Hello,

We rent out small cells in which a robot tends desktop 3D printers. It opens the door, takes the print plate out, tips it and puts it back. We need a six-axis collaborative arm with a two-jaw gripper and a camera, 2,000 a year. Our customers knock the units about, and our depot staff must be able to change any joint with hand tools.

The arm must carry 5 kg at its flange, gripper and camera included, and reach at least 800 mm from the shoulder axis with the flange pointing ahead or down. Each joint should turn at least 140° either way, at 150°/s or more. Repeatability should be within ±0.05 mm. The jaws should open 50 mm and grip with 100 N. The whole thing may weigh 26 kg at most.

It stands on our table plate, inside a 170 mm circle. The plate has four M8 threads on a 132 mm circle and two 8 mm pins on the same circle. Tools fit ISO 9409-1-50-4-M6 and plug into an eight-pin M12 socket to IEC 61076-2-101. Our control box supplies 48 V DC, and ordinary work should take about 260 W. The rooms are dusty and get wiped down, so we need IP54.

People stand beside it. An emergency stop must bring it to rest within 1.5 s, and it must hold its load when the power fails. No cable may hang along the arm where a printer door can catch it.

We can pay 4,500 euros for each arm complete, which we take to mean about 3,000 euros of cost to you. You are a precision machine shop with a foundry and moulders close by. Please keep any single casting or moulding tool under 40,000 euros, and plan on eight fitters working one shift.

Regards,
Head of equipment, printer rental

---

**What the stretched arm asks of the shoulder**

The worst case is the arm held out level with 5 kg on it. I set the links at 425 and 395 mm, with wrist offsets of 102 mm and the flange 100 mm from the last-but-one axis. The flange then stands 922 mm from the shoulder axis when it points down, and 920 mm when it points ahead.

The payload gives 49 N × 0.922 m = 45 Nm. With the arm's own weight I estimate 118 Nm at J2, to be confirmed by weighing. With the wrist tilted halfway, the flange stands 820 + √(102² + 100²) = 963 mm out, which adds about 2 Nm. J1 carries no weight about its axis, and J3 has a shorter lever, so J2 sizes the large joints. At J4 I estimate 11 Nm.

**Two joint sizes, not one and not six**

One size for all six joints would be cheapest to tool. But the bought gear, bearing, motor and brake of a large joint weigh 2.1 kg, against 0.56 kg for a small one. Three large wrists would add 4.7 kg at about 0.85 m, or 39 Nm. J2 would need 159 Nm, more than its motor gives, and the arm would pass 26 kg. Six sizes would spread 2,000 arms over too many parts. Two sizes give 6,000 of each joint a year, which is how the cost aim shapes the layout.

Eight fitters have about 8 × 1,600 / 2,000 = 6.4 hours for each arm. So each joint is a cartridge, built and tested alone on the bench, that slides into a plain housing.

**Gear, motor and brake**

A planetary gear with 3 arcminutes of play would let the flange move 0.8 mm at full reach. Strain-wave gears avoid that. They are size 25 and size 14, both 100:1, so 3,000 rpm at the motor gives 180°/s.

| | J1 to J3 | J4 to J6 |
|---|---|---|
| Static load, worst joint | 120 Nm | 11 Nm |
| Motor through gear, lasting | 1.7 × 100 × 0.72 = 122 Nm | 0.25 × 100 × 0.56 = 14 Nm |
| Drive limit, peak | 150 Nm | 28 Nm |
| Gear rated / average / peak | 87 / 140 / 204 Nm | 10 / 14 / 36 Nm |
| Brake through gear | 150 Nm | 25 Nm |

If the power fails at speed, the brakes close on a moving arm. I estimate 190 Nm in J2's gear and 35 Nm in J4's, just inside their peaks. An ordinary emergency stop therefore slows the arm under power first, and a timed relay closes the brakes after 1.2 s.

One crossed-roller bearing carries each output. J2's 190 Nm tilts J1's bearing; on its 62 mm pitch circle that is about 2 × 190 / 0.062 = 6.1 kN, to be checked against the supplier's rating.

Each joint has two magnetic encoder rings, one on the motor and one on the output. The output's 19 bits resolve 922 × 2π / 2¹⁹ = 0.011 mm at the flange. Collisions are sensed from motor current, because six torque sensors don't fit the cost. But at 180°/s a stretched arm moves its flange at 0.92 × π = 2.9 m/s, too fast for that alone beside people. Whenever they can reach it, a monitored limit in the controller keeps elbow, flange, fingertips and any plate they hold to 250 mm/s. The controller works their speeds out from both encoder rings of each joint, and starts the emergency stop if one is faster. Contact forces have to be measured before people stand beside the arm, and only they may change the limit; it lengthens the work cycle.

**Housings that are also the links**

Barrel and branch meet at right angles, so one casting serves J1, J2 and J3, and a smaller one the wrist. Milling the large one from solid would start with a 5.2 kg block for a 4 mm wall. Steel cores can't be drawn either: the room in the branch is 107 mm across behind a 90 mm opening. So foot, housings and elbow are A356-T6, cast in gravity dies on sand cores, then machined at faces, seats and holes.

The output flange is screwed to the next link from behind, outside the cartridge's diameter. The housing then slides over it and is held from the cap end, so no screw shows at a moving seam. Twelve M4 at 5.5 kN hold 12 × 5,500 × 0.15 × 0.042 = about 420 Nm by friction, twice the gear's peak.

**Arm tubes chosen for stiffness**

The upper arm is a 90 mm tube of 6061 with a 4 mm wall. Counted over the full 425 mm, its bending lowers the flange 0.16 mm under 5 kg. The forearm's 82 × 3 mm tube in the same place would give 0.27 mm. Both tubes are bonded to machined spigots, with cross pins that set the axes at their two ends parallel. Drawn tube needs no tool of ours, and carbon fibre would spend money on a sag that repeats under the same load.

**Dust, water and the moving seams**

A greased X-ring stands in each housing's groove and slides on the output flange's polished, hard-anodised rim. Its 1.78 mm section is squeezed to 1.5 mm, or 16%. O-rings close the caps and both sides of the light ring.

**Wires through the joints**

Slip rings would cost more and wear. A limited turn lets the wires simply twist, so each joint has a hollow shaft with a steel cable tube, 15 mm in bore for the large size and 8 mm for the small. A slit rubber bush grips the wires at the output, and a tie holds them at the drive board. Between the two they lie slack. Power and signal run from board to board as finished leads, with plugs that pass the bore. The drive boards sit under the caps, and an aluminium bearing cap takes up their heat. In the large joints its skirt leads the heat on into the housing.

**Foot and tool end**

The M8 heads need a way in from above, yet the foot must stay inside 170 mm. Four V-shaped scallops in a 149 mm foot give it. At the other end, the tool flange carries the ISO face, the M12 socket, two teach buttons and the status lamps.

Gripper and camera are bought. A USB lead to the host would hang free along the arm, so the camera sends its picture by radio. A branch of the gripper's lead feeds it: 20 + 5 = 25 W of the 24 × 1.5 = 36 W at the tool socket. The fingers are moulded in PA6-GF30. At 100 N near the tip, the hollow tongue's root sees 100 × 49 × 10.5 / 9,750 = 5 MPa. The front peg, which passes the grip to the jaw, sees more: 100 × 102 / 36 = 283 N on 18 mm², or 16 MPa in shear. Rubber pads take up the moulding draft, so the gripping faces are parallel.

**Assembly and depot work**

1. Build and test six cartridges.
2. Screw the first to the foot, plug its lead to the base connector, and lower its housing over it.
3. Add J2, the upper arm, J3 with the forearm, then the wrists.
4. At each joint fit the boards, tie the wires and close the cap.
5. Fit the tool end last, then calibrate.

To change a joint, the depot opens its cap, takes out plugs, boards and seat screws, draws the arm apart there and undoes the link screws. The neighbouring cap comes off too where the lead ends on that board; for J6 it is the tool flange. J1's lead ends at the foot's underside, so for J1 the arm must come off the table.

**Check against the brief**

- Payload 5 kg at the flange: not shown yet. I estimate about 120 of 122 Nm at J2 and 11 of 14 Nm at J4; weighing and a heat run must confirm the thin margin, which a load centred about 50 mm beyond the flange uses up at J2. If it is gone, J2 needs a stronger motor. Both loads are above the gears' full-life ratings of 87 and 10 Nm, so the arm must not stay stretched out under full load; the buyer has yet to say how long the work holds it there. At the fingertips I estimate 3 kg of work for long holds.
- Reach: met, 920 mm or more.
- Travel and speed: met, ±160° at J3, ±175° elsewhere, 180°/s; within people's reach the monitored limit comes first, at full stretch, with the fingertips 0.92 + 0.19 = 1.11 m out, 0.25 / 1.11 = 0.23 rad/s or 13°/s, and less with a plate. Whether the work cycle can bear that is an open question to the buyer.
- Repeatability: to be tested.
- Gripper: opening met, 60 mm. The 100 N is met as a peak only; the lasting grip is 60 N. So the controller closes the jaws at 100 N and the gripper's own brake then locks them; the grip that remains has to be measured.
- Mass: met, 23 kg.
- Table, circle, tool face and socket: met, foot 149 of 170 mm across, four M8 on 132 mm. The brief doesn't give the pins' angles; mine lie midway between the screws, for the buyer to confirm.
- Door, print plate and knocks: not shown. Trials at a printer must settle the first two, and blows on housings, caps and gripper the third.
- 48 V: met. 260 W in ordinary work: to be tested.
- IP54: to be tested. The foot's cover has no gasket and relies on the table plate below it; it must get one if dust or water comes in there.
- Stop within 1.5 s: to be tested; I estimate 1.1 s at worst.
- Holding on power failure: met at rest, 150 against about 120 Nm and 25 against 11 Nm. Brakes that close at speed bring the gears close to their peaks: to be tested.
- No hanging cable: missed. The arm's wiring is inside and the camera sends by radio, with its picture delay to be tested. But the gripper has a short outside loop, and the camera's short feed branches from it. A cover must guard both. A tighter way for the two leads has to be worked out first, which leaves the plug and the teach buttons within reach and the jaws free.
- Joint change with hand tools: met, with the limit at J1.
- Cost, tool prices and fitters' hours: not costed. Before release, quotes must be held against 3,000 euros an arm and 40,000 a tool, and a timed build against 6.4 hours. Two joint sizes, shared castings, drawn tubes and current sensing serve them.

The model that follows doesn't have the cover yet, and this holds up its release. So do the measurements of contact forces, remaining grip and picture delay.

design.py (build123d, millimetres) builds the pieces and their assembly, and ends with product, the parts list, where each made piece names the folder of its shop programs. Its other words: bodies: what moves as one, the first standing still; joins: how the copies of a body hold; joints: a tree, each at 0 in the pose drawn; stops: copies that meet at the end of a range; couples: gears, screws, belts and cables; cables: drawn only; order: each copy with the way it comes from, and how far; show: about six seconds of the product at work; stands: false if it is held, hung or bolted down; mounted: what a wall, door or bench holds; hosted: borne by the machine named in part_of; part_of: the larger machine; yearly: how many are made in a year; spec: the ratings, loads, sizes and flows of such a product; drives: what moves each axis; tools: tool points with their payload. Part 1 of 3:

FILE: design.py
"""Each joint is a cartridge of one of two sizes. Its pieces share one frame: Z runs along the axis from the
moving seam (z = 0) to the cap, and X points to the housing's branch. The link that it turns lies below z = 0."""

import math
from functools import cache
from typing import NamedTuple

from build123d import *


# ---------------------------------------------------------------- circles of holes and standard sizes

PITCH = {2: 0.4, 2.5: 0.45, 3: 0.5, 4: 0.7, 5: 0.8, 6: 1, 8: 1.25, 12: 1, 16: 1.5}  # M12 and M16 are the fine threads of round sockets
CLEAR = {2.5: 2.9, 3: 3.4, 4: 4.5, 5: 5.5, 6: 6.6, 8: 9}
HEAD = {2.5: (4.5, 2), 3: (5.5, 2.5), 4: (7, 3), 5: (8.5, 4), 6: (10, 5), 8: (13, 6)}  # ISO 4762: across, key
DRILL_POINT = 140


class Ring(NamedTuple):
    """Places spaced evenly on a circle."""
    r: float
    count: int
    first: float = 0

    def spots(self, z=0.0, way=1):
        """Each place at height z, looking up (way = 1) or down."""
        return [Rot(0, 0, self.first + 360 * k / self.count) * Pos(self.r, 0, z) * Rot(90 - 90 * way, 0, 0) for k in range(self.count)]


class Holes(NamedTuple):
    """Like holes. The Z of each spot points out of the face that they enter."""
    kind: str  # drilled, reamed, tapped or milled
    d: float
    spots: list
    depth: float  # of the hole, fit or thread
    pilot: float = 0  # the drill before reamer or tap
    pilot_depth: float = 0
    sunk: tuple = ()  # a counterbore: across, deep


def clearance(m, spots, depth, sunk=()):
    return Holes("drilled", CLEAR[m], spots, depth, sunk=sunk)


def tapped(m, spots, engaged):
    """Blind, for a screw that enters so far."""
    depth = round(engaged + 1.6 * PITCH[m], 1)
    return Holes("tapped", m, spots, depth, m - PITCH[m], round(depth + 1.7 * PITCH[m], 1))


def tapped_through(m, spots, thickness):
    return Holes("tapped", m, spots, thickness, m - PITCH[m])


def reamed(d, spots, depth, blind=False):
    return Holes("reamed", d, spots, depth, round(d - 0.2, 1), depth + 0.8 if blind else 0)


# ---------------------------------------------------------------- sizes of the arm

SHOULDER_HEIGHT, UPPER_ARM, FOREARM, TOOL_REACH = 152, 425, 395, 100
FOOT_TURN, LEAN, BEND, WRIST_BACK, WRIST_SWING = 4, 39, 87, 126, 92
SEAM = 0.8  # the gap between two links
SEAL_CORD, SEAL_SQUEEZED, SEAL_GAP, GROOVE_Z, GROOVE_W = 1.78, 1.5, 0.25, 1.8, 2.2  # the X-ring round an output flange, and its groove in the housing
LEAD = 0.5  # lead-in of pilots and seats
EDGE = 0.3  # a broken edge
SLIP, BOND, GRIP, SEAT, LOOSE = 0.03, 0.05, 0.015, 0.005, 0.3  # a side: play of a pilot, bond line, interference, a bearing's fit, play of a moulding
CAM_GRIP = 0.02  # a side: the rotor shaft's oversize in the wave generator's H7 bore
CLOSE = 0.005  # a side: what each half gives to the play of a pilot that centres gear, rotor or code ring
DOWEL_D, LINK_DOWEL, SEAT_DOWEL, SEAT_DOWEL_SUNK = 3, 8, 14, 5
DOWEL_FIT = 0.02  # a pin's hole is reamed so much under in one piece, and over in the other
DOWEL_TIGHT, DOWEL_FREE = DOWEL_D - DOWEL_FIT, DOWEL_D + DOWEL_FIT
DOWEL_LOOSE = 3.2  # where a ground pilot centres, and the dowel only lines up the screws' holes
RATIO = 100
TURNS_AIR, BEARING_WALL = 0.5, 4  # round a stator's potted end turns, and round the front rotor bearing
BOARD_T, SPACER_D, SPACER_H = 1.6, 5, 2.5
BRAKE_AIR, BRAKE_FLOAT, LINING_T, PRESSURE_PLATE = 0.2, 1, 2, 1.2  # air on each side of a released disc, and how far its hub can slide
CODE_H, CODE_AIR, CODE_HUB, CODE_SHELF, TUBE_FLAT = 5.1, 0.5, 4, 3, 0.35  # the code rings, and the depth of the flat that clocks the output's
SET_M, SET_SCREW = 2, {"motor": 3, "output": 2}  # the code rings' set screws
READ_W, READ_H, PARTS_H = 3, 1, 0.9  # the read heads on the encoder board's front, and the tallest part on its back
PLATE_T, TUBE_BEARING_W, PLATE_LIP, HEADER_WINDOW = 2.5, 4, 0.6, 8  # the bearing cap
PLATE_RELIEF, PLATE_POCKET = 0.5, PARTS_H + 0.3  # how far the bearing cap stands off the encoder board's back, and off it over the parts
BUSH_L, BUSH_LIP, BUSH_GRIP, BUSH_TIGHT, BUSH_SLIT = 2, 0.5, 4.5, 0.15, 0.6  # the cable bush: seat, lip that reaches the tube, length that grips, oversize a side, slit
GUIDE_H, GUIDE_SUNK, GUIDE_FLARE, GUIDE_FLAT, GUIDE_PLAY = 1.8, 2, 2.4, 0.5, 0.1  # the wire guide, from the drive board's top
BRIDGE_T, BRIDGE_FOOT, TIE_W, TIE_T, TIE_HEAD = 0.8, 1.2, 2.5, 0.9, (4.4, 3.4, 4.4)  # the guide's bridge, and the cable tie round it
LEAD_ANGLE, LEAD_WAY = 215, 6  # where the brake's leads leave it, and their notch
SMALL_M, SHIELD_SCREW, BOARD_SCREW, CAP_SCREW, TOOL_BOARD_SCREW = 2.5, 8, 12, 6, 8
HEAD_ROOM, SHIELD_SUNK, BOARD_HOLE = 5, 2.7, 2.7  # for M2.5: a counterbore, its depth in the end shield, a board's hole
CAP_H, CAP_WALL, CAP_LIP, CAP_EDGE, CAP_SEAT, CAP_SKIRT = 4, 2, 1, 1.8, 1.7, 3
TAB_W, TAB_L, PRY_D, PRY_DEEP = 4, 2.2, 5, 1.2  # a disc's tabs, and the notches for a blade under them
CORD, CORD_SQUEEZED = 1.5, 1.2  # the O-rings of caps, hubs and light ring
GLAND_W, GLAND_DEEP = 1.35, 0.75  # the groove of a gear's O-ring, in cords
MARK_D, MARK_L, MARK_DEEP = 1.5, 2.5, 0.4  # zero marks beside the seams
STOCK = 1.2  # left on cast faces that are machined


class Socket(NamedTuple):
    """A keyed angle socket with its plug in it. The plug is 1.2 narrower and 0.6 lower."""
    width: float
    length: float
    height: float
    ways: int
    pitch: float
    pin_d: float
    rows: int = 1

    def lanes(self):
        across = self.ways // self.rows
        return [self.pitch * (k - (across - 1) / 2) for k in range(across)]

    def pins(self, place):
        return [place * Pos(row * self.pitch - 0.8 * self.length, y, BOARD_T) for row in range(self.rows) for y in self.lanes()]


SIGNAL, TWIN, TOOL_IO = Socket(5.6, 11, 5, 4, 2, 0.8, 2), Socket(6, 8, 4.8, 2, 2, 0.8), Socket(9.6, 11, 5, 8, 2, 0.8, 2)
ARM_BUS, WRIST_BUS = Socket(12, 15, 5.6, 2, 5, 2), Socket(6.6, 12, 4.4, 2, 2.5, 1.1)
THIN_WIRE, CORE_PITCH, WIRE_BEND = 1, 1.05, 3.1  # a signal core, from one to the next, a bend's radius in diameters
SIGNAL_W, SIGNAL_D = THIN_WIRE + CORE_PITCH, 2.5  # four cores, two by two: across flats and across corners


def beside(power, side=1):
    """From a bus socket to its signal socket."""
    return Pos(0, side * ((power.width + SIGNAL.width) / 2 + 0.5))


class Size:
    """The sizes of a joint, in two columns: large (J1 to J3) and small (J4 to J6)."""

    def __init__(j, name):
        by = lambda large, small: large if name == "Large" else small
        j.name = name

        # housing and cap
        j.r, j.wall = by(58, 41), by(4, 3.5)
        j.nose, j.tail, j.branch = by(73, 54), by(62, 48), by(65, 48)  # seam to branch axis, on to the cap; barrel axis to branch face
        j.blend = by((6.5, 10, 3.5), (6.5, 9, 5.5))  # along the branch, toward the seam, toward the cap
        j.end = j.nose + j.tail
        j.branch_face = Pos(j.branch, 0, j.nose) * Rot(0, 90, 0)
        j.disc_r, j.cap_ring = by(49, 32.5), Ring(by(54.6, 37.5), 4, 45)
        j.cap_bore, j.mouth_depth = by(50.25, 32.75), by(12, 9)
        j.lip_r = j.cap_bore + 1.75 - LOOSE
        j.pry_ring = Ring(j.lip_r + 3, 2, 90)
        j.o_ring = by(99, 64)
        j.bulkhead_r, j.bulkhead_t, j.window = by(38, 25.3), by(7, 5.5), by(24, 19)

        # the face by which two links join: pilot, screws and dowel
        j.pilot_r, j.pilot_h, j.link_t = by(45, 30), by(4, 3), by(12.5, 9)
        j.m, j.link_screw = by(4, 3), by(14, 10)
        j.link_ring = by(Ring(50.25, 10, 18), Ring(35, 8, 22.5))
        j.link_dowel = Ring(j.link_ring.r, 1, j.link_ring.first / 2)

        # output flange and cable tube
        j.flange_r, j.flange_t, j.hub_z = by(54.2, 38.1), by(6, 4.5), by(3.5, 2.5)
        j.mouth_r, j.groove_r = j.flange_r + SEAL_GAP, j.flange_r + SEAL_SQUEEZED
        j.boss_r, j.boss_z, j.tube_r, j.tube_bore = by(13, 8), by(-8, -6.5), by(9, 5), by(7.5, 4)
        j.bush_r, j.tube_z = j.tube_r + 0.5, j.boss_z + BUSH_L + 1
        j.hub_m, j.hub_screw, j.hub_ring = by(5, 3), by(16, 12), Ring(by(25, 12.25), 8)
        j.hub_pin, j.hub_pins, j.hub_o_ring = by((5, 12), (3, 8)), Ring(j.hub_ring.r, 2, 22.5), by(21, 13)
        j.hub_pin_z = j.hub_z - by(5.5, 4)  # both its holes are blind, so it can't work out

        # crossed-roller bearing
        j.race_bore, j.race_r, j.race_outer = by(10, 5.5), by(31, 16), by(42.5, 27.5)
        j.race_front, j.race_back, j.roller = by(10.5, 8), by(24.5, 18.5), 3.2  # the last is half a roller's diagonal

        # strain-wave gear and its case
        j.cup_boss_r, j.cup_boss_t, j.cup_r, j.cup_end = by(20, 12), by(6.5, 4), by(31.3, 17.8), by(54.5, 38.5)
        j.cup_z, j.cup_screw, j.cup_ring = j.race_back - 1.5, by(12, 8), Ring(by(15.2, 8.75), 9, 20)
        j.cup_pin, j.cup_pins = by((4, 12), (2, 8)), Ring(by(16.8, 10), 3)
        j.spline_r, j.spline_t, j.cam_hub = by(42.5, 25), by(10, 6), by(13, 10)
        j.tie_screw, j.tie_ring = by(50, 35), Ring(by(37.5, 22), by(16, 8))
        j.case_r, j.case_lip = j.race_outer + 2.5, 2.5
        j.gear_o_ring, j.gear_cord = by(66, 38), by(1, 0.6)
        j.gear_faces = ((j.race_back, -1), (j.cup_end - j.spline_t, 1), (j.cup_end, -1))  # the sealed faces, and the side that has the groove
        j.gear_dowel, j.spline_dowel = Ring(j.tie_ring.r, 1, 180 / j.tie_ring.count), j.spline_t + LINK_DOWEL

        # motor, casing and end shield
        j.casing_r, j.casing_floor, j.casing_end = by(46.5, 32), by(66.5, 47.5), by(99, 68.5)
        j.stator_r, j.stator_bore, j.stack_z, j.stack_h, j.turns_h = by(38, 25), by(25.5, 14), by(68.5, 51.8), by(24, 11), by(4, 3.5)
        j.turns_r, j.collar_w = by(36, 23.8), by(1, 2)  # the outside of the end turns; the collar that the rotor stops on
        j.stator_seat = j.stator_r + BOND  # bonded with toughened epoxy, so that the casing keeps its ground sizes
        j.shaft_r, j.shaft_bore, j.rotor_seat = by(12.5, 7.5), by(9.75, 5.5), by(14, 8.5)
        j.journal_r, j.flats = j.shaft_r - 0.5, by(22.5, 13)
        j.bearing, j.bearing_r, j.bearing_w, j.bearing_split = by("6805", "6802"), by(18.5, 12), by(7, 5), by(14.4, 8.95)
        j.seal_r, j.seal_w, j.land_r = by(16, 10.5), by(4, 3), by(15.3, 9.8)
        j.shield_back, j.shield_spigot, j.rear_bearing, j.spring_h = by(104, 73), by(2, 1.5), by(94.5, 65), 1.2
        j.seat_screw, j.seat_ring = by(20, 16), by(Ring(42.25, 12, 15), Ring(28.5, 8, 22.5))  # at 5.5 and 3 kN each, they hold 420 and 100 Nm by friction
        j.shield_ring, j.seat_dowel = Ring(j.seat_ring.r, 4, 2 * j.seat_ring.first), Ring(j.seat_ring.r, 1, 180)
        j.lead_z, j.lead_notch = by(94, 64.7), by(10, 8)

        # brake, encoders and boards
        j.brake_r, j.brake_h, j.brake_m, j.brake_screw = by(35, 24), by(12, 10.5), by(3, 2.5), by(20, 16)
        j.brake_ring = Ring(by(31, 20.75), 3, 60)
        j.brake_back = j.shield_back + j.brake_h
        j.disc_z = j.shield_back + BRAKE_FLOAT  # the hub's front; the shaft's flats begin at the end shield's back
        j.carrier_bore, j.carrier_r, j.carrier_h, j.carrier_floor = by(27, 17.3), j.brake_r + 0.5, CODE_H + CODE_AIR + READ_H, by(2, 1.5)
        j.code_split, j.code_r, j.code_seat = by(15.5, 11), by(25, 15.5), j.flats / 2 - 0.1
        j.shaft_end = j.brake_back + CODE_SHELF
        j.set_z = {"motor": j.brake_back + 1.7, "output": j.brake_back + CODE_H + 1.1}
        j.encoder_z = j.brake_back + j.carrier_h
        j.plate_z = j.encoder_z + BOARD_T
        j.tube_bearing, j.tube_seat, j.tube_bearing_r = by("6703", "6700"), by(8.5, 5), by(11.5, 7.5)
        j.tube_shoulder, j.tube_flat = j.shaft_end + CODE_AIR, j.tube_seat - TUBE_FLAT
        j.encoder_bore, j.code_hub_r = j.tube_bearing_r - 0.5, j.tube_bearing_r - 0.8
        j.plate_r, j.plate_boss, j.skirt_z = by(j.bulkhead_r - 0.15, 26), j.tube_bearing_r + 1.8, by(j.shield_back + 0.5, j.brake_back + 3)
        j.board_z = j.plate_z + PLATE_T + SPACER_H
        j.board_r, j.board_flat, j.lead_flat, j.board_bore = by(48.5, 31.5), by(41, 24.5), by(38, 26), j.tube_bore + 1.5
        j.board_ring = Ring(j.brake_ring.r, 3)
        j.header = by((-22, 16), (-15.5, 11))  # where the encoder board plugs into the drive board
        j.pad_at, j.pad_size = by((15.5, -22), (8.3, -16.8)), by((13, 20), (11.5, 14.5))  # under the bridges

        # sockets and wires
        j.wire, j.phase_wire, j.lane = by(3, 1.7), by(2, 1.4), by(3.3, 2.2)
        j.sway, j.waves = by((2.5, 6), (1.2, 8))  # the wires' slack in the cable tube
        j.throat, j.guide_r = j.tube_bore - EDGE, j.board_bore + 0.8
        j.tie_x = j.guide_r + 1.8
        j.power, j.motor = by(ARM_BUS, WRIST_BUS), by(Socket(12, 15, 5.6, 3, 3.5, 1.5), Socket(9, 12, 4.4, 3, 2.5, 1.1))
        j.drop_x, j.through_x, j.phase_x, j.phase_y = by(46, 28.5), by(51.5, 36.2), by(48.2, 33.6), by(-12, -9.5)
        centre, branch = Pos(by(-24, -16), by(2.5, 2.3)), Pos(by(23, 12), by(16, 12.5)) * Rot(0, 0, -25)
        j.sockets = {  # the wires' end of each mated plug, looking the way the wires leave; each plug has its length free to be drawn
            "centre power": (j.power, centre), "centre signal": (SIGNAL, centre * beside(j.power, -1)),
            "branch power": (j.power, branch), "branch signal": (SIGNAL, branch * beside(j.power)),
            "motor": (j.motor, Pos(by(19, 10), by(-18, -14))),
            "brake": (TWIN, Rot(0, 0, LEAD_ANGLE) * Pos(j.lead_flat - by(3, 2), 0)),
            **by({"wrist power": (WRIST_BUS, Pos(-20, 11) * Rot(0, 0, -90))}, {}),  # fused; the wrist's thin leads fit no other socket of J3's board
        }


LARGE, SMALL = Size("Large"), Size("Small")

# foot
FOOT_R, FOOT_RIM, FOOT_CONE, FOOT_H = 74.5, 16, 67, SHOULDER_HEIGHT - LARGE.nose
BASE_M, BASE_RING, BASE_SEAT, BASE_SCREW = 8, Ring(66, 4), 20, 30  # four M8 on a circle of 132
TABLE = BASE_SCREW - BASE_SEAT  # the mounting face: the screws go so far into the table
SCALLOP_R, SCALLOP_FLARE, SCALLOP_DRAFT, FOOT_BLEND = 7, 39, 0.9, 15
FOOT_WALL, FOOT_FLOOR, FOOT_BORE, BASE_PIN_D, BASE_PINS = 4.5, 10, 40, 8, Ring(BASE_RING.r, 2, 135)
COVER_R, COVER_BORE, COVER_T, COVER_SEAT, COVER_RING, BLOCK_RING = 48, 48.25, 1.5, 4, Ring(44, 4), Ring(7.5, 2, 135)
TRUNK_D, TRUNK_ANGLE, TRUNK_Z, GROMMET_D, GROMMET_SEAT = 12, 45, 20, 16, 70
GROMMET_WALL = 6
TRUNK = Rot(0, 0, TRUNK_ANGLE) * Pos(GROMMET_SEAT, 0, TRUNK_Z) * Rot(0, 90, 0)
BLOCK_L, BLOCK_W, BLOCK_H = 36, 24, 26  # the base connector
FOOT_LOOP = 40  # how far from the axis the first hop's service loop turns back

# upper arm
ARM_R, ARM_L = 45, UPPER_ARM - 2 * (LARGE.branch + LARGE.flange_t)
ARM_WALL, ARM_SEAT, ARM_FLANGE_R, ARM_FLANGE_BORE, LAP = 4, 41.5, 56, 38, 30
CROSS_PIN_D, CROSS_PIN_L, CROSS_PIN_Z, NOTCH_W = 4, 6, 5, 4.06  # clock the flanges to the tube
BAND_R, BAND_STRAIGHT, BAND_H, BAND_WALL = 58.5, 11, 26, 2.5

# forearm
ELBOW_X, ELBOW_Z = 70, -LARGE.branch  # the middle of the elbow's small end
ELBOW_LEADS = (62, 9), (116, 9)  # how far the outer and inner sides run on from the large end, and from the small
FORE_L = FOREARM - ELBOW_X - SMALL.branch
FORE_WALL, FORE_SEAT, ELBOW_BORE, SPIGOT_L, SPIGOT_SCREW = 3, 38.25, 34, 24.5, 30
FORE_PIN_Z = 14  # a cross pin clocks and keeps each bonded end

# tool end, in the frame of J6; its face follows ISO 9409-1-50-4-M6
TOOL_FACE = SMALL.nose - TOOL_REACH
TOOL_BASE_Z, LIGHT_Z, LIGHT_R, TOOL_R = -10, -15, 39, 38
LIGHT_PLAY, LIGHT_LIP = 0.1, 1
LIGHT_H = TOOL_BASE_Z - LIGHT_Z - 2 * LIGHT_PLAY
REGISTER_R, REGISTER_H, RECESS_R = 31.5, 6, 15.75
ISO_M, ISO_RING, ISO_PIN_D, ISO_PIN_DEEP = 6, Ring(25, 4, 45), 6, 6
ISO_PIN = Ring(ISO_RING.r, 1, 180)
TOOL_RING, TOOL_SCREW_SEAT, TOOL_CLOCK = Ring(33, 8, 22.5), -33.5, 22.5
PORT_Z, PORT_SEAT, PORT_THREAD, PORT_BACK = -27, 36, 8, 12
PORT_ANGLES, SOCKET_M, PLUG_M, BUTTON_M = (180, 90, 270), 16, 12, 12  # the socket, then two buttons
COLLAR_R, COLLAR_BORE, COLLAR_Z, TOOL_ROOM_R, TOOL_FLOOR = 36, 29.5, -8.4, 20, -35
TOOL_PIN = Ring(TOOL_RING.r, 1, 13)
LAMPS, WINDOW_W, WINDOW_Z = Ring(26.5, 8), 7, -14
TOOL_BOARD_R, TOOL_BOARD_Z, TOOL_BOARD_RING = 29, -15, Ring(24.5, 4, 67.5)
TOOL_LEDGE = TOOL_BOARD_Z - SPACER_H
TOOL_INLET = Rot(0, 0, TOOL_CLOCK) * Pos(-9, -2.2)
TOOL_BUS = {"centre power": (WRIST_BUS, TOOL_INLET), "centre signal": (SIGNAL, TOOL_INLET * beside(WRIST_BUS))}
LOOP_AT, LOOP_R, LOOP_Z = (11, 10), 10, -8.8  # the last hop's service loop over the tool board
FOLD_R, FOLDS = 3.7, ((3, -8), (12, 1), (12, 1))  # the folded leads of socket and buttons: how far before each plug they turn back, and ahead again
PORT_SOCKETS = [(TOOL_IO, Pos(5, 0) * Rot(0, 0, 180)), (TWIN, Pos(-6, -5) * Rot(0, 0, 90)), (TWIN, Pos(-11.5, 5) * Rot(0, 0, -90))]  # under the board, each across from its port

# gripper, in the frame of the flange's face: Z ahead, X up
BRACKET_T, BRACKET_W, BRACKET_H, CHEEK_T, CHEEK_APEX, CHEEK_FOOT = 4.5, 54, 95, 3.5, (62, 38), (32, 18)
CAMERA_W, CAMERA_H, CAMERA_L, CAMERA_X, CAMERA_RING = 42, 56, 50, 67, Ring(10, 2, 90)
GRIPPER_H, GRIPPER_W, GRIPPER_FRONT, GRIPPER_SEAT, RAIL_H, RAIL_T, RACK = 44, 76, 66, 12, 18, 8, 3
JAW_GAP, JAW_W, JAW_PLATE, JAW_BACK, JAW_TIP, STROKE = 32, 22, 5.5, 24, 126, 30
JAW_H = GRIPPER_H + 1 + 2 * JAW_PLATE
FINGER_W, FINGER_BACK, FINGER_STEP, FINGER_TIP, FINGER_DROP, TONGUE_T = 22, 76, 134, 188, 38, 15
FINGER_HOLES, FINGER_WALL, TOE_T, TOE_L, DRAFT = (90, 108), 3, 4, 12, 0.7
PEGS, PEG_D, PEG_H = (81, 117), 5, 2.5  # carry the grip from jaw to finger
CAMERA_M, CAMERA_SCREW, FINGER_M, FINGER_SCREW, GRIPPER_SCREW, HAND_DOWEL = 3, 10, 4, 8, 20, 16
SLEEVE_D, PILOT_BORE, PILOT_IN = 8.5, 12.5, 3  # the sleeves round the gripper's screws; the pilot ring, and how far it enters the gripper
PAD_Z, PAD_L, PAD_H, PAD_FACE = 138, 45, 10, JAW_GAP + JAW_W / 2 - STROKE  # the pads meet when the jaws are shut


# ---------------------------------------------------------------- features


def section(points, corner=chamfer, plane=Plane.XZ):
    """A half section to revolve. A point is (r, z), or (r, z, size) with its corner chamfered or rounded."""
    with BuildSketch() as sketch:
        Polygon(*[p[:2] for p in points], align=None)
        for r, z, size in (p for p in points if len(p) == 3):
            corner(sketch.vertices().sort_by_distance((r, z, 0))[0], size)
    return plane * sketch.sketch


def band(inner, outer, low, high, edge=0.0):
    """The half section of a plain ring."""
    return [(r, z, edge) if edge else (r, z) for r, z in ((inner, low), (outer, low), (outer, high), (inner, high))]


def drill(*groups):
    """Cuts holes in the piece that is being built."""
    for h in groups:
        blind = h.pilot_depth or h.kind == "milled"
        end = -h.depth if blind else -h.depth - 0.01
        points = [(0, 0), (h.sunk[0] / 2, 0), (h.sunk[0] / 2, -h.sunk[1]), (h.d / 2, -h.sunk[1])] if h.sunk else [(0, 0), (h.d / 2, 0)]
        points.append((h.d / 2, end))
        if h.pilot_depth:
            tip = h.pilot_depth + h.pilot / 2 / math.tan(math.radians(DRILL_POINT / 2))
            points += [(h.pilot / 2, end), (h.pilot / 2, -h.pilot_depth), (0, -tip)]
        else:
            points.append((0, end))
        cutter = Solid.revolve(section(points).face(), 360, Axis.Z)
        add([spot * cutter for spot in h.spots], mode=Mode.SUBTRACT)


def on(face, spots):
    return [face * spot for spot in spots]


def link_holes(j, face=Location()):
    """The threads and the dowel's hole of a face that takes an output flange."""
    return [tapped(j.m, on(face, j.link_ring.spots()), j.link_screw - j.flange_t), reamed(DOWEL_TIGHT, on(face, j.link_dowel.spots()), LINK_DOWEL / 2, True)]


def flange_holes(j, thickness):
    """The holes of a flange that is screwed to such a face."""
    return [clearance(j.m, j.link_ring.spots(0, -1), thickness), reamed(DOWEL_FREE, j.link_dowel.spots(0, -1), thickness)]


def pilot_bore(j):
    """What is bored out of such a face for the flange's pilot."""
    return [(0, 0), (j.pilot_r + LEAD, 0), (j.pilot_r, -LEAD), (j.pilot_r, -j.pilot_h - 1), (0, -j.pilot_h - 1)]


def zero_marks(j, angles, face=Location(), z=0.0, way=1):
    spots = [Ring(j.r + MARK_D / 2 - MARK_DEEP, 1, angle).spots(z, way)[0] for angle in angles]
    return Holes("milled", MARK_D, on(face, spots), MARK_L)


ARC = (1, math.sqrt(0.5), 1)  # the weights of a quarter circle


def tee(j, stock=0.0):
    """Barrel and branch of one diameter, with a blend that runs into both."""
    r, (out, fore, aft) = j.r, j.blend
    wedge = lambda corners: Solid.extrude(Face(Wire.make_polygon([(x, -2 * r, j.nose + z) for x, z in corners])), (0, 4 * r, 0))
    barrel = Solid.make_cylinder(r, j.end - SEAM + 2 * stock, Plane((0, 0, SEAM - stock), x_dir=(-1, 0, 0)))
    barrel -= wedge([(0, -fore), (0, aft), (2 * r, aft + 2 * r), (2 * r, -fore - 2 * r)])
    branch = Solid.make_cylinder(r, j.branch + stock, Plane((0, 0, j.nose), x_dir=(0, 0, 1), z_dir=(1, 0, 0)))
    branch &= wedge([(out, 0), (out + 2 * r, 2 * r), (out + 2 * r, -2 * r)])
    faces = [f for body, axis in ((barrel, Axis.Z), (branch, Axis.X)) for f in (*body.faces().filter_by(GeomType.CYLINDER), *body.faces().filter_by(axis))]
    for side in (1, -1):
        arcs = []
        for way, back in ((1, aft), (-1, fore)):
            net = [[(x + u, side * y, j.nose + way * (x + v)) for u, v in ((0, back), (0, 0), (out, 0))] for x, y in ((r, 0), (r, r), (0, r))]
            faces.append(Face.make_bezier_surface(net, [[a * b for b in ARC] for a in ARC]))
            arcs.append(Edge.make_bezier(*net[2], weights=list(ARC)))
        faces.append(Face(Wire([*arcs, Edge.make_line(arcs[0] @ 0, arcs[1] @ 0)])))
    return Solid(Shell(faces)).fix()


def bend(wall=0.0):
    """The elbow's quarter turn from the large diameter to the small; with a wall, the room inside it."""
    large, small = LARGE.r - wall, SMALL.r - wall
    circle = [(1, 0), (1, 1), (0, 1), (-1, 1), (-1, 0), (-1, -1), (0, -1), (1, -1), (1, 0)]
    lead = lambda leads, across: (leads[0] + leads[1] + (leads[1] - leads[0]) * across) / 2
    net = [[(large * c, large * s, 0), (large * c, large * s, -lead(ELBOW_LEADS[0], c * large / LARGE.r)),
            (ELBOW_X - lead(ELBOW_LEADS[1], c * small / SMALL.r), small * s, ELBOW_Z + small * c), (ELBOW_X, small * s, ELBOW_Z + small * c)] for c, s in circle]
    quarters = [net[k:k + 3] for k in (0, 2, 4, 6)]
    faces = [Face.make_bezier_surface(rows, [[w] * 4 for w in ARC]) for rows in quarters]
    faces += [Face(Wire([Edge.make_bezier(*(row[end] for row in rows), weights=list(ARC)) for rows in quarters])) for end in (0, 3)]
    return Solid(Shell(faces)).fix()


UP = (Align.CENTER, Align.CENTER, Align.MIN)


# ---------------------------------------------------------------- foot


def foot_section(stock=0.0):
    """The foot's outside; rim, neck and both faces are turned."""
    slope = (FOOT_R - LARGE.r) / (FOOT_CONE - FOOT_RIM)
    return [(0, -stock), (FOOT_R + 1.5 * stock, -stock), (FOOT_R + stock, FOOT_RIM - stock / slope), (LARGE.r + 1.5 * stock, FOOT_CONE - 1.5 * stock / slope),
            (LARGE.r + stock, FOOT_H + stock), (0, FOOT_H + stock)]


def scallop(wall=0.0):
    """The V round a base screw, seen from above; with a wall, the boss behind it."""
    flare = math.radians(SCALLOP_FLARE)
    apex, reach = BASE_RING.r - (SCALLOP_R + wall) / math.sin(flare), FOOT_R + 10
    half = (reach - apex) * math.tan(flare)
    return section([(apex, 0, SCALLOP_R + wall), (reach, -half), (reach, half)], fillet, Plane.XY)


def scallops():
    with BuildPart() as cuts:
        for spot in Ring(0, BASE_RING.count).spots(BASE_SEAT + STOCK):
            extrude(spot * scallop(), FOOT_H, dir=(0, 0, 1), taper=-SCALLOP_DRAFT)
        fillet(cuts.edges().group_by(Axis.Z)[0], 1.5)
    return cuts.part


def foot_room(prints=0.0):
    """The hollow that the sand core leaves."""
    deck, bore = FOOT_H - LARGE.link_t, LARGE.pilot_r - STOCK
    with BuildPart() as room:
        revolve(section([(0, FOOT_FLOOR), (FOOT_R - FOOT_WALL, FOOT_FLOOR), (FOOT_R - FOOT_WALL, FOOT_RIM), (LARGE.r - FOOT_WALL, deck, 3), (0, deck)], fillet), Axis.Z)
        for spot in Ring(0, BASE_RING.count).spots():
            extrude(spot * scallop(FOOT_WALL), deck - 4, dir=(0, 0, 1), mode=Mode.SUBTRACT)
        with Locations(TRUNK * Pos(0, 0, -GROMMET_WALL)):  # a flat that thickens the wall for the grommet
            Box(FOOT_H, FOOT_R, FOOT_RIM, align=UP, mode=Mode.SUBTRACT)
        fillet(room.faces().sort_by(Axis.Z)[0].edges(), 3)
        revolve(section([(0, -prints), (FOOT_BORE, -prints), (FOOT_BORE, deck), (bore, deck), (bore, FOOT_H + prints), (0, FOOT_H + prints)]), Axis.Z)
    return room.part


def foot_holes():
    seats = [spot * Pos(out, 0) for spot in BASE_RING.spots(BASE_SEAT + 3) for out in (0, 2)]  # each seat runs out to the cone
    return {"top": [*link_holes(LARGE, Pos(0, 0, FOOT_H)), zero_marks(LARGE, [0], z=FOOT_H), Holes("milled", 2 * SCALLOP_R, seats, 3)],
            "bottom": [clearance(BASE_M, BASE_RING.spots(0, -1), BASE_SEAT), reamed(BASE_PIN_D, BASE_PINS.spots(0, -1), 6, True),
                       tapped_through(SMALL_M, COVER_RING.spots(COVER_SEAT, -1), FOOT_FLOOR - COVER_SEAT)],
            "side": [Holes("milled", 21, [TRUNK * Pos(0, 0, 6)], 6), Holes("milled", GROMMET_D, [TRUNK], 10)]}


def make_foot():
    with BuildPart() as foot:
        revolve(section([(r, z, FOOT_BLEND) if z in (FOOT_RIM, FOOT_CONE) else (r, z) for r, z in foot_section()], fillet), Axis.Z)
        add(scallops(), mode=Mode.SUBTRACT)
        add(foot_room(), mode=Mode.SUBTRACT)
        revolve(Pos(0, 0, FOOT_H) * section(pilot_bore(LARGE)), Axis.Z, mode=Mode.SUBTRACT)
        Cylinder(COVER_BORE, COVER_SEAT, align=UP, mode=Mode.SUBTRACT)
        for holes in foot_holes().values():
            drill(*holes)
    return foot.part


def make_foot_cover():
    with BuildPart() as cover:
        Cylinder(COVER_R, COVER_T, align=UP)
        drill(clearance(SMALL_M, COVER_RING.spots(COVER_T) + BLOCK_RING.spots(COVER_T), COVER_T))
    return cover.part


# ---------------------------------------------------------------- housings and caps


def housing_room(j, prints=0.0):
    """The hollow that the sand core leaves: bulkhead, branch flange and a thick rim for the cap."""
    inner, seat, bore, rim = j.r - j.wall, j.casing_r - STOCK, j.bulkhead_r - STOCK, j.cap_bore - STOCK
    front, face, back = j.casing_end - 2, j.shield_back - STOCK, j.shield_back + j.bulkhead_t + STOCK
    flange, pilot, mouth = j.branch - j.link_t, j.pilot_r - STOCK, j.mouth_r - STOCK
    with BuildPart() as room:
        revolve(Pos(0, 0, j.nose) * Rot(0, 90, 0) * section([(0, 0), (inner - 0.5, 0), (inner - 0.5, flange, 3), (pilot, flange), (pilot, j.branch + prints), (0, j.branch + prints)], fillet),
                Axis((0, 0, j.nose), (1, 0, 0)))
        revolve(section(band(0, inner, front - (inner - seat) + 3.5, back)), Axis.Z, mode=Mode.SUBTRACT)
        revolve(section([(0, -prints), (mouth, -prints), (mouth, j.mouth_depth - 3), (inner, j.mouth_depth), (inner, front - (inner - seat), 5),
                         (seat, front), (seat, face, 1.5), (bore, face), (bore, back), (inner, back, 3), (inner, j.end - 5 - (inner - rim), 5), (rim, j.end - 5), (rim, j.end + prints), (0, j.end + prints)], fillet), Axis.Z)
        with BuildSketch(Plane.XY.offset(front - 12)):  # the wires' way past the bulkhead
            with Locations((j.casing_r - 1.6, 0)):
                RectangleRounded(inner - j.casing_r + 2, j.window, 2, align=(Align.MIN, Align.CENTER))
        extrude(amount=back - front + 15)
    return room.part


def housing_bores(j):
    """What is bored from the seam's end, and from the cap's."""
    seat, back, groove = j.casing_r + SLIP, j.shield_back + j.bulkhead_t, j.cap_bore - LOOSE + CORD_SQUEEZED
    mouth = [(j.mouth_r + EDGE, SEAM), (j.mouth_r, SEAM + EDGE), (j.mouth_r, j.mouth_depth), (j.r - j.wall - 0.5, j.mouth_depth + 3)]
    cartridge = [(seat + 2, j.casing_end - 6), (seat, j.casing_end - 2), (seat, j.shield_back), (j.bulkhead_r + LEAD, j.shield_back), (j.bulkhead_r, j.shield_back + LEAD), (j.bulkhead_r, back + 2)]
    cap = [(groove + EDGE, j.end), (groove, j.end - EDGE), (groove, j.end - 1.4 * CORD), (j.cap_bore, j.end - 1.4 * CORD), (j.cap_bore, back + 4), (j.casing_r + 0.3, back + 4), (j.casing_r + 0.3, back), (j.bulkhead_r - 2, back)]
    return mouth, cartridge, cap


def housing_holes(j):
    back = j.shield_back + j.bulkhead_t
    notch = Holes("milled", LEAD_WAY, Ring(j.bulkhead_r, 1, LEAD_ANGLE).spots(back), j.bulkhead_t + 0.2)  # the brake's leads lie in it while the housing slides on
    return {"cap": [clearance(j.m, j.seat_ring.spots(back), j.bulkhead_t), reamed(DOWEL_FREE, j.seat_dowel.spots(back), j.bulkhead_t), tapped(SMALL_M, j.cap_ring.spots(j.end), CAP_SCREW - CAP_SEAT),
                    notch, Holes("milled", PRY_D, j.pry_ring.spots(j.end), PRY_DEEP)],
            "branch": [*link_holes(j, j.branch_face), zero_marks(j, [90, 270], j.branch_face)],
            "seam": [zero_marks(j, [0, 180], z=SEAM, way=-1)]}


def make_housing(j):
    with BuildPart() as housing:
        add(tee(j))
        add(housing_room(j), mode=Mode.SUBTRACT)
        for bore in housing_bores(j):
            revolve(section([(0, bore[0][1]), *bore, (0, bore[-1][1])]), Axis.Z, mode=Mode.SUBTRACT)
        revolve(section(band(0, j.groove_r, GROOVE_Z, GROOVE_Z + GROOVE_W)), Axis.Z, mode=Mode.SUBTRACT)  # for the X-ring
        revolve(j.branch_face * section(pilot_bore(j)), Axis((0, 0, j.nose), (1, 0, 0)), mode=Mode.SUBTRACT)
        for holes in housing_holes(j).values():
            drill(*holes)
    return housing.part


def tabs(j, count, play=0.0):
    """What a blade lifts the disc by; with play, their pockets in the rim."""
    with BuildSketch() as sketch:
        with PolarLocations(j.lip_r + TAB_L / 2 - 0.6, count, j.pry_ring.first):
            RectangleRounded(TAB_L + 1.2 + 2 * play, TAB_W + 2 * play, 0.6)
    return sketch.sketch


def make_cap_disc(j):
    skirt, lip = j.cap_bore - LOOSE, j.lip_r
    with BuildPart() as disc:
        revolve(section([(0, CAP_H), (j.disc_r - 0.05, CAP_H, 0.4), (j.disc_r, CAP_LIP, LOOSE), (lip, CAP_LIP), (lip, 0), (skirt, 0, LOOSE), (skirt - 0.03, -CAP_SKIRT, 0.5),
                         (skirt - 1.6, -CAP_SKIRT), (j.disc_r - CAP_WALL, CAP_H - CAP_WALL, 0.8), (0, CAP_H - CAP_WALL)], fillet), Axis.Z)
        extrude(tabs(j, j.pry_ring.count), CAP_LIP)
    return disc.part


def make_cap_rim(j):
    """Clamps the disc by its lip."""
    rebate = j.lip_r + LOOSE
    with BuildPart() as rim:
        revolve(section([(j.disc_r + LOOSE, CAP_LIP), (rebate, CAP_LIP, LOOSE), (rebate + 0.05, 0), (j.r, 0), (j.r - 0.05, CAP_EDGE, 0.8), (j.disc_r + 1.4, CAP_H, 1), (j.disc_r + LOOSE + 0.05, CAP_H)], fillet), Axis.Z)
        extrude(tabs(j, j.cap_ring.count, LOOSE), CAP_LIP, mode=Mode.SUBTRACT)
        drill(clearance(SMALL_M, j.cap_ring.spots(CAP_H), CAP_H, (HEAD_ROOM, CAP_H - CAP_SEAT)))
    return rim.part


# ---------------------------------------------------------------- the cartridge's turned pieces


def output_flange_section(j):
    """The rim is the X-ring's track; the rebate round the tube takes the O-ring that seals the bearing's face."""
    recess, seat, rebate, floor = j.race_r + CLOSE, j.tube_r + BOND, j.hub_o_ring / 2 + CORD, j.hub_z - CORD_SQUEEZED
    return [(j.bush_r, j.boss_z, EDGE), (j.boss_r, j.boss_z, EDGE), (j.boss_r, -j.pilot_h), (j.pilot_r - SLIP, -j.pilot_h, LEAD), (j.pilot_r - SLIP, 0), (j.flange_r, 0, EDGE),
            (j.flange_r, j.flange_t, LEAD), (recess, j.flange_t, EDGE), (recess, j.hub_z), (rebate, j.hub_z, 0.2), (rebate, floor), (seat, floor, LEAD), (seat, j.tube_z),
            (j.tube_bore + BUSH_LIP, j.tube_z), (j.tube_bore + BUSH_LIP, j.boss_z + BUSH_L), (j.bush_r, j.boss_z + BUSH_L)]


def output_flange_holes(j):
    return {"front": [*flange_holes(j, j.flange_t), clearance(j.hub_m, j.hub_ring.spots(-j.pilot_h, -1), j.hub_z + j.pilot_h)],
            "back": [Holes("milled", j.hub_pin[0], j.hub_pins.spots(j.hub_z), j.hub_z - j.hub_pin_z)]}


def make_output_flange(j):
    with BuildPart() as flange:
        revolve(section(output_flange_section(j)), Axis.Z)
        for holes in output_flange_holes(j).values():
            drill(*holes)
    return flange.part


def cable_tube_section(j):
    """From the front: the bonded end and the lip seal's track, then the seat of code ring and bearing."""
    seat, back = j.tube_seat - SEAT, j.plate_z + TUBE_BEARING_W + EDGE
    return [(j.tube_bore, j.tube_z, 0.2), (j.tube_r, j.tube_z, EDGE), (j.tube_r, j.tube_shoulder), (seat, j.tube_shoulder), (seat, back, EDGE), (j.tube_bore, back, EDGE)]


def make_cable_tube(j):
    """Carries the wires through the joint, and the output's angle back to its code ring, beside which it has a bearing."""
    with BuildPart() as tube:
        revolve(section(cable_tube_section(j)), Axis.Z)
        with Locations((j.tube_flat, 0, j.tube_shoulder)):  # a flat clocks the code ring and takes its set screw; the ring stops on the flat's end
            Box(j.tube_r, 2 * j.tube_r, j.nose, align=(Align.MIN, Align.CENTER, Align.MIN), mode=Mode.SUBTRACT)
    return tube.part


def dowel_room(j, z, way):
    """The blind hole that takes the free end of a gear case's dowel."""
    return Holes("milled", DOWEL_LOOSE, j.gear_dowel.spots(z, way), LINK_DOWEL / 2 + 0.5)


def gear_case_section(j):
    bore, floor = j.cup_r + 1, j.cup_end - j.spline_t
    front, back = j.race_back - j.case_lip, j.cup_end + j.case_lip - 0.5
    return [(j.race_outer + CLOSE, front, LEAD), (j.case_r, front, EDGE), (j.case_r, back, EDGE), (j.spline_r + CLOSE, back, LEAD), (j.spline_r + CLOSE, floor), (bore, floor, 0.1),
            (bore, j.race_back, 0.1), (j.race_outer + CLOSE, j.race_back)]


def gear_case_holes(j):
    floor = j.cup_end - j.spline_t
    return {"front": [clearance(j.m, j.tie_ring.spots(j.race_back, -1), floor - j.race_back), reamed(DOWEL_TIGHT, j.gear_dowel.spots(j.race_back, -1), LINK_DOWEL / 2, True)],
            "back": [reamed(DOWEL_TIGHT, j.gear_dowel.spots(floor), LINK_DOWEL / 2, True)]}


def make_gear_case(j):
    """Centres the output bearing, the rigid ring and the motor casing on each other; its two dowels line up their holes."""
    with BuildPart() as case:
        revolve(section(gear_case_section(j)), Axis.Z)
        for holes in gear_case_holes(j).values():
            drill(*holes)
    return case.part


def motor_casing_section(j):
    seat, shoulder = j.casing_floor - j.bearing_w, j.cup_end + j.case_lip
    return [(j.seal_r, j.cup_end, LEAD), (j.spline_r - CLOSE, j.cup_end, LEAD), (j.spline_r - CLOSE, shoulder), (j.casing_r, shoulder, LEAD), (j.casing_r, j.casing_end, EDGE),
            (j.stator_seat, j.casing_end, LEAD), (j.stator_seat, j.stack_z), (j.stator_r - 0.8, j.stack_z), (j.stator_r - 0.8, j.casing_floor),
            (j.bearing_r - SEAT, j.casing_floor, LEAD), (j.bearing_r - SEAT, seat), (j.land_r, seat), (j.land_r, j.cup_end + j.seal_w), (j.seal_r, j.cup_end + j.seal_w)]


def motor_casing_pocket(j):
    """The room for the large stator's front end turns, round the bearing's boss."""
    return band(j.bearing_r + BEARING_WALL, j.turns_r + TURNS_AIR, j.casing_floor, j.stack_z - j.turns_h - TURNS_AIR)


def motor_casing_holes(j):
    shield = j.shield_back - j.casing_end
    return {"front": [tapped(j.m, j.tie_ring.spots(j.cup_end, -1), j.race_front + j.tie_screw - j.cup_end), dowel_room(j, j.cup_end, -1)],
            "back": [tapped(j.m, j.seat_ring.spots(j.casing_end), j.seat_screw - j.bulkhead_t - shield), tapped(SMALL_M, j.shield_ring.spots(j.casing_end), SHIELD_SCREW + SHIELD_SUNK - shield),
                     reamed(DOWEL_TIGHT, j.seat_dowel.spots(j.casing_end), SEAT_DOWEL_SUNK, True)]}


def make_motor_casing(j):
    with BuildPart() as casing:
        revolve(section(motor_casing_section(j)), Axis.Z)
        if j is LARGE:
            revolve(section(motor_casing_pocket(j)), Axis.Z, mode=Mode.SUBTRACT)
        with Locations((j.stator_r - 2, 0, j.lead_z - j.phase_wire)):  # the notch for the motor's leads
            Box(j.casing_r, j.lead_notch, j.stack_h, align=(Align.MIN, Align.CENTER, Align.MIN), mode=Mode.SUBTRACT)
        for holes in motor_casing_holes(j).values():
            drill(*holes)
    return casing.part


def end_shield_section(j):
    boss, spigot, floor = j.bearing_r + 2.2, j.casing_end - j.shield_spigot, j.rear_bearing + j.bearing_w + j.spring_h
    return [(j.bearing_r + SEAT, j.rear_bearing, LEAD), (boss, j.rear_bearing, EDGE), (boss, spigot), (j.stator_seat - 2 * CLOSE, spigot, LEAD), (j.stator_seat - 2 * CLOSE, j.casing_end),
            (j.casing_r, j.casing_end, EDGE), (j.casing_r, j.shield_back, LEAD), (j.land_r, j.shield_back, EDGE), (j.land_r, floor), (j.bearing_r + SEAT, floor)]


def end_shield_holes(j):
    t = j.shield_back - j.casing_end
    return [clearance(j.m, j.seat_ring.spots(j.shield_back), t), clearance(SMALL_M, j.shield_ring.spots(j.shield_back), t, (HEAD_ROOM, SHIELD_SUNK)),
            Holes("drilled", DOWEL_LOOSE, j.seat_dowel.spots(j.shield_back), t), tapped_through(j.brake_m, j.brake_ring.spots(j.shield_back), t + j.shield_spigot)]


def make_end_shield(j):
    with BuildPart() as shield:
        revolve(section(end_shield_section(j)), Axis.Z)
        drill(*end_shield_holes(j))
    return shield.part


def rotor_shaft_section(j):
    """From the front: seats of the wave generator, the seal and front bearing, the rotor, the rear bearing, the brake disc and the code ring."""
    front, back, collar = j.cup_end - j.cam_hub + 3, j.shaft_end, j.stack_z - 0.5
    cam, journal, rotor = j.journal_r + CAM_GRIP, j.shaft_r + SEAT, j.rotor_seat - BOND / 2
    return [(j.shaft_bore, front, EDGE), (cam, front, LEAD), (cam, j.cup_end - 2 * LEAD), (journal, j.cup_end - LEAD), (journal, j.casing_floor), (j.rotor_seat, j.casing_floor), (j.rotor_seat, collar - j.collar_w),
            (j.rotor_seat + 1, collar - j.collar_w), (j.rotor_seat + 1, collar), (rotor, collar), (rotor, j.rear_bearing, EDGE), (journal, j.rear_bearing), (journal, j.shield_back - 2 * LEAD),
            (j.journal_r - SLIP, j.shield_back - LEAD), (j.journal_r - SLIP, j.brake_back - CODE_HUB), (j.code_seat, j.brake_back - CODE_HUB), (j.code_seat, back, EDGE), (j.shaft_bore, back)]


def make_rotor_shaft(j):
    with BuildPart() as shaft:
        revolve(section(rotor_shaft_section(j)), Axis.Z)
        with Locations(*Ring(j.flats / 2 - SLIP, 2).spots(j.shield_back)):  # two flats drive the brake disc, which slides on them
            Box(2, 2 * j.shaft_r, j.brake_h, align=(Align.MIN, Align.CENTER, Align.MIN), mode=Mode.SUBTRACT)
    return shaft.part


def board_carrier_section(j):
    return [(j.carrier_bore, j.brake_back, EDGE), (j.carrier_r, j.brake_back, EDGE), (j.carrier_r, j.encoder_z, EDGE), (j.carrier_bore, j.encoder_z, EDGE)]


def board_carrier_holes(j):
    sunk = (HEAD[j.brake_m][0] + 0.5, j.carrier_h - j.carrier_floor)
    return [clearance(j.brake_m, j.brake_ring.spots(j.encoder_z), j.carrier_h, sunk), tapped_through(SMALL_M, j.board_ring.spots(j.encoder_z), j.carrier_h)]


def make_board_carrier(j):
    """Sets the air gap between the code rings and the encoder board's read heads."""
    with BuildPart() as carrier:
        revolve(section(board_carrier_section(j)), Axis.Z)
        drill(*board_carrier_holes(j))
    return carrier.part


def bearing_cap_section(j):
    bore, seat, lip = j.carrier_r + SLIP, j.tube_bearing_r - SEAT, j.tube_bearing_r - 0.8
    top, shoulder, relief = j.plate_z + PLATE_T, j.plate_z + TUBE_BEARING_W, j.plate_z + PLATE_RELIEF
    return [(bore, j.skirt_z, EDGE), (j.plate_r, j.skirt_z, EDGE), (j.plate_r, top, EDGE), (j.plate_boss, top), (j.plate_boss, shoulder + PLATE_LIP, EDGE),
            (lip, shoulder + PLATE_LIP, 0.2), (lip, shoulder), (seat, shoulder), (seat, relief, EDGE), (j.carrier_bore, relief), (j.carrier_bore, j.plate_z), (bore, j.plate_z)]


def bearing_cap_pocket(j):
    """The room for the parts on the encoder board's back."""
    return band(j.plate_boss, j.carrier_bore, j.plate_z, j.plate_z + PLATE_POCKET)

def bearing_cap_holes(j):
    top = j.plate_z + PLATE_T
    return [clearance(SMALL_M, j.board_ring.spots(top), PLATE_T), Holes("drilled", HEADER_WINDOW, [Pos(*j.header, top)], PLATE_T)]


def make_bearing_cap(j):
    """Holds the cable tube's bearing behind the encoder board, and takes the bridges' heat. It bears on the board's bare rim only, over the carrier.

    The large one's skirt reaches into the housing's bulkhead, and the gap between them is filled with heat paste.
    """
    with BuildPart() as cap:
        revolve(section(bearing_cap_section(j)), Axis.Z)
        revolve(section(bearing_cap_pocket(j)), Axis.Z, mode=Mode.SUBTRACT)
        drill(*bearing_cap_holes(j))
        if j.skirt_z < j.brake_back:
            with Locations(*Ring(j.brake_r, 1, LEAD_ANGLE).spots(j.skirt_z)):  # a slot for the brake's leads
                Box(j.brake_r, LEAD_WAY, j.brake_back - j.skirt_z, align=(Align.MIN, Align.CENTER, Align.MIN), mode=Mode.SUBTRACT)
    return cap.part


def flatted(r, flat):
    """A circle with one flat, at x = flat."""
    with BuildSketch() as sketch:
        Circle(r)
        with Locations((flat + math.copysign(r, flat), 0)):
            Rectangle(2 * r, 2 * r, mode=Mode.SUBTRACT)
    return sketch.sketch


def make_drive_board(j):
    """Round, with two flats for the wires to pass."""
    with BuildPart() as board:
        with BuildSketch():
            Circle(j.board_r)
            with Locations(Pos(j.board_flat, 0), *Ring(j.lead_flat, 1, LEAD_ANGLE).spots()):
                Rectangle(j.board_r, 2 * j.board_r, align=(Align.MIN, Align.CENTER), mode=Mode.SUBTRACT)
            add(flatted(j.board_bore, GUIDE_FLAT - j.board_bore), mode=Mode.SUBTRACT)  # takes the wire guide, and clocks it
        extrude(amount=BOARD_T)
        drill(Holes("drilled", BOARD_HOLE, j.board_ring.spots(BOARD_T), BOARD_T), *(Holes("drilled", kind.pin_d, kind.pins(place), BOARD_T) for kind, place in j.sockets.values() if kind.pin_d > 1))
    return board.part


# ---------------------------------------------------------------- what holds the wires at both ends of the cable tube


def spare_row(j, d):
    """The large bush has a second row of holes, so far aside, for the wrist's thinner pair."""
    return j.lane if d < j.wire else 0


def make_cable_bush(j):
    """A slit rubber plug that is laid round the wires and pressed into flange and tube. It grips them, so that they turn with the output."""
    seat, lip, nose, end = j.bush_r + BUSH_TIGHT, j.tube_bore + BUSH_LIP, j.tube_bore + BUSH_TIGHT, BUSH_L + BUSH_GRIP
    with BuildPart() as bush:
        revolve(section([(j.tube_bore + LEAD, -0.8), (j.bush_r + 1, -0.8), (j.bush_r + 1, 0), (seat, 0), (seat, BUSH_L, EDGE), (lip, BUSH_L), (lip, j.tube_z - j.boss_z),
                         (nose, j.tube_z - j.boss_z), (nose, end, LEAD), (0, end), (0, BUSH_L), (j.tube_bore - LEAD, BUSH_L)]), Axis.Z)
        with BuildSketch():
            with Locations((0, j.lane)):
                Circle(SIGNAL_W / 2)
                Rectangle(BUSH_SLIT, j.lane, align=(Align.CENTER, Align.MAX))
            for d in sorted({j.wire, SMALL.wire}):
                with Locations((spare_row(j, d), 0), (spare_row(j, d), -j.lane)):
                    Circle(d / 2 - 0.1)
                    Rectangle(BUSH_SLIT, 2 * j.bush_r, align=(Align.CENTER, Align.MAX))
        extrude(amount=end, both=True, mode=Mode.SUBTRACT)
    return bush.part


def tied(lane, d):
    """Where a lead lies on the guide's bridge, as (y, z): signal cores, 48 V and ground touch each other."""
    return (-(d + SIGNAL_W) / 2, GUIDE_H + SIGNAL_W / 2) if lane == 1 else ((lane + 1) * d, GUIDE_H + d / 2)


def bridge(j):
    """The section of the guide's bridge, which is as wide as the leads on it."""
    return band(tied(1, j.wire)[0] - SIGNAL_W / 2, tied(0, j.wire)[0] + j.wire / 2, GUIDE_H - BRIDGE_T, GUIDE_H)


def make_wire_guide(j):
    """Stands in the drive board, behind the turning cable tube. Its throat is narrower than the tube, so that no wire meets the steel edge; its bridge takes the cable tie."""
    spigot, span, ((left, _), (right, _)) = j.board_bore - GUIDE_PLAY, j.tie_x + TIE_W / 2 + 0.2, bridge(j)[:2]
    with BuildPart() as guide:
        extrude(flatted(spigot, GUIDE_FLAT - spigot), -GUIDE_SUNK)
        chamfer(guide.edges().group_by(Axis.Z)[0], EDGE)
        Cylinder(j.guide_r, GUIDE_H, align=UP)
        extrude(section(bridge(j), plane=Plane.YZ), span, dir=(-1, 0, 0))
        with Locations((-span, left, 0)):
            Box(BRIDGE_FOOT, right - left, GUIDE_H, align=(Align.MAX, Align.MIN, Align.MIN))
        revolve(section([(0, -GUIDE_SUNK - 1), (j.guide_r, -GUIDE_SUNK - 1), (j.guide_r, -GUIDE_SUNK), (j.throat, -GUIDE_SUNK, LEAD), (j.throat, GUIDE_H, GUIDE_FLARE),
                         (j.guide_r, GUIDE_H), (j.guide_r, GUIDE_H + 1), (0, GUIDE_H + 1)], fillet), Axis.Z, mode=Mode.SUBTRACT)
    return guide.part


def make_cable_tie(j, d):
    """Drawn tight round the bridge and a hop whose power leads are d thick, and cut short."""
    (left, low), (right, _) = bridge(j)[:2]
    signal, black = tied(1, d)[0] - SIGNAL_W / 2, tied(0, d)[0] + d / 2
    crest = (-d / 2, GUIDE_H + max(d, SIGNAL_W))
    inside = section([(left, low), (right, low), (right, GUIDE_H), (black, GUIDE_H + d, d / 2), (*crest, 1), (signal, GUIDE_H + SIGNAL_W, THIN_WIRE / 2), (left, GUIDE_H)], fillet, Plane.XY)
    with BuildPart() as tie:
        with BuildSketch(Plane.YZ.offset(-j.tie_x)):
            add(inside)
            offset(amount=TIE_T)
            add(inside, mode=Mode.SUBTRACT)
        extrude(amount=TIE_W / 2, both=True)
        with Locations((-j.tie_x, right + TIE_T / 2, low - TIE_T / 2)):
            Box(*TIE_HEAD, align=(Align.CENTER, Align.MIN, Align.MIN))
    return tie.part


# ---------------------------------------------------------------- the cartridge's bought pieces


def rollers(j):
    """The middle and the half diagonal of the square that the crossed rollers run in."""
    return (j.race_front + j.race_back) / 2, j.roller


def race_threads(j):
    return [Holes("milled", j.hub_m, ring.spots(z, way), depth + 2) for ring, z, way, depth in
            ((j.hub_ring, j.hub_z, -1, j.hub_screw - j.hub_z - j.pilot_h), (j.cup_ring, j.cup_z, 1, j.cup_screw - j.cup_boss_t))]


def make_inner_race(j):
    z, half = rollers(j)
    with BuildPart() as race:
        revolve(section([(j.race_bore, j.hub_z), (j.race_r, j.hub_z, EDGE), (j.race_r, z - half), (j.race_r + half, z), (j.race_r, z + half), (j.race_r, j.race_back),
                         (j.cup_boss_r + CLOSE, j.race_back), (j.cup_boss_r + CLOSE, j.cup_z), (j.race_bore, j.cup_z)]), Axis.Z)
        drill(*race_threads(j), Holes("milled", j.hub_pin[0], j.hub_pins.spots(j.hub_z, -1), j.hub_pin_z + j.hub_pin[1] - j.hub_z + 0.5),
              Holes("milled", j.cup_pin[0], j.cup_pins.spots(j.cup_z), j.cup_pin[1] - j.cup_boss_t + 0.2))
    return race.part


def gland(j, z, way):
    """The half section of the groove for a gear's O-ring, inside the tie screws."""
    return section(band(j.gear_o_ring / 2, j.gear_o_ring / 2 + GLAND_W * j.gear_cord, *sorted((z, z + way * GLAND_DEEP * j.gear_cord))))


def make_outer_race(j):
    (z, half), bore = rollers(j), j.race_r + 0.05
    with BuildPart() as race:
        revolve(section([(bore, j.race_front), (j.race_outer, j.race_front, LEAD), (j.race_outer, j.race_back, LEAD), (bore, j.race_back), (bore, z + half), (bore + half, z), (bore, z - half)]), Axis.Z)
        revolve(gland(j, *j.gear_faces[0]), Axis.Z, mode=Mode.SUBTRACT)
        drill(clearance(j.m, j.tie_ring.spots(j.race_back), j.race_back - j.race_front), dowel_room(j, j.race_back, 1))
    return race.part


def make_flexspline(j):
    front, web, wall = j.cup_z, j.race_back + 1, 0.5
    teeth, mouth = j.cup_end - j.spline_t, j.cup_end - 0.5
    with BuildPart() as cup:
        revolve(section([(j.race_bore, front), (j.cup_boss_r, front, EDGE), (j.cup_boss_r, web), (j.cup_r, web, 1.5), (j.cup_r, teeth), (j.cup_r + 0.4, teeth), (j.cup_r + 0.4, mouth),
                         (j.cup_r - wall, mouth), (j.cup_r - wall, web + wall, 1), (j.cup_boss_r, web + wall), (j.cup_boss_r, front + j.cup_boss_t), (j.race_bore, front + j.cup_boss_t)], fillet), Axis.Z)
        drill(clearance(j.hub_m, j.cup_ring.spots(front + j.cup_boss_t), j.cup_boss_t), Holes("drilled", j.cup_pin[0], j.cup_pins.spots(front + j.cup_boss_t), j.cup_boss_t))
    return cup.part


def make_circular_spline(j):
    teeth, front = j.cup_r + 0.5, j.cup_end - j.spline_t
    with BuildPart() as spline:
        revolve(section([(teeth, front, 0.2), (j.spline_r, front, LEAD), (j.spline_r, j.cup_end, LEAD), (teeth, j.cup_end, 0.2)]), Axis.Z)
        for face in j.gear_faces[1:]:
            revolve(gland(j, *face), Axis.Z, mode=Mode.SUBTRACT)
        drill(clearance(j.m, j.tie_ring.spots(j.cup_end), j.spline_t), Holes("drilled", DOWEL_LOOSE, j.gear_dowel.spots(j.cup_end), j.spline_t))
    return spline.part


def make_wave_generator(j):
    front, back, hub, rim = j.cup_end - j.spline_t, j.cup_end - 0.5, j.journal_r + 3, j.cup_r - 0.6
    race, face = 0.25 * j.spline_t, j.cup_end - j.cam_hub
    with BuildPart() as cam:
        revolve(section([(j.journal_r, face), (hub, face), (hub, front), (rim, front, LEAD), (rim, back), (j.journal_r, back, LEAD)]), Axis.Z)
        for z in (front, back):  # the gap between the bearing's rings
            revolve(section(band(rim - 2.2 * race, rim - 0.6 * race, z - 1, z + 1)), Axis.Z, mode=Mode.SUBTRACT)
        if j is LARGE:
            drill(Holes("drilled", 6, Ring(hub + 4.5, 12).spots(back), back - front))
    return cam.part


def make_stator(j):
    """The stack of laminations, and the potted end turns on both sides."""
    with BuildPart() as stator:
        revolve(section(band(j.stator_bore, j.stator_r, j.stack_z, j.stack_z + j.stack_h, 0.4)), Axis.Z)
        revolve(section(band(j.stator_bore + 1, j.turns_r, j.stack_z - j.turns_h, j.stack_z + j.stack_h + j.turns_h, 1), fillet), Axis.Z)
    return stator.part


def make_rotor(j):
    with BuildPart() as rotor:
        revolve(section(band(j.rotor_seat, j.stator_bore - 0.5, j.stack_z - 0.5, j.stack_z + j.stack_h + 0.5, 0.4)), Axis.Z)
    return rotor.part


def make_bearing_ring(j, inner):
    split, seat, w = (j.bearing_split, j.shaft_r, j.bearing_w) if inner else (j.bearing_split + 0.05, j.bearing_r, j.bearing_w)
    with BuildPart() as ring:
        revolve(section([(seat, 0, EDGE), (split, 0), (split, w / 2 - 1), (split + 0.6, w / 2 - 0.6), (split + 0.6, w / 2 + 0.6), (split, w / 2 + 1), (split, w), (seat, w, EDGE)]), Axis.Z)
    return ring.part
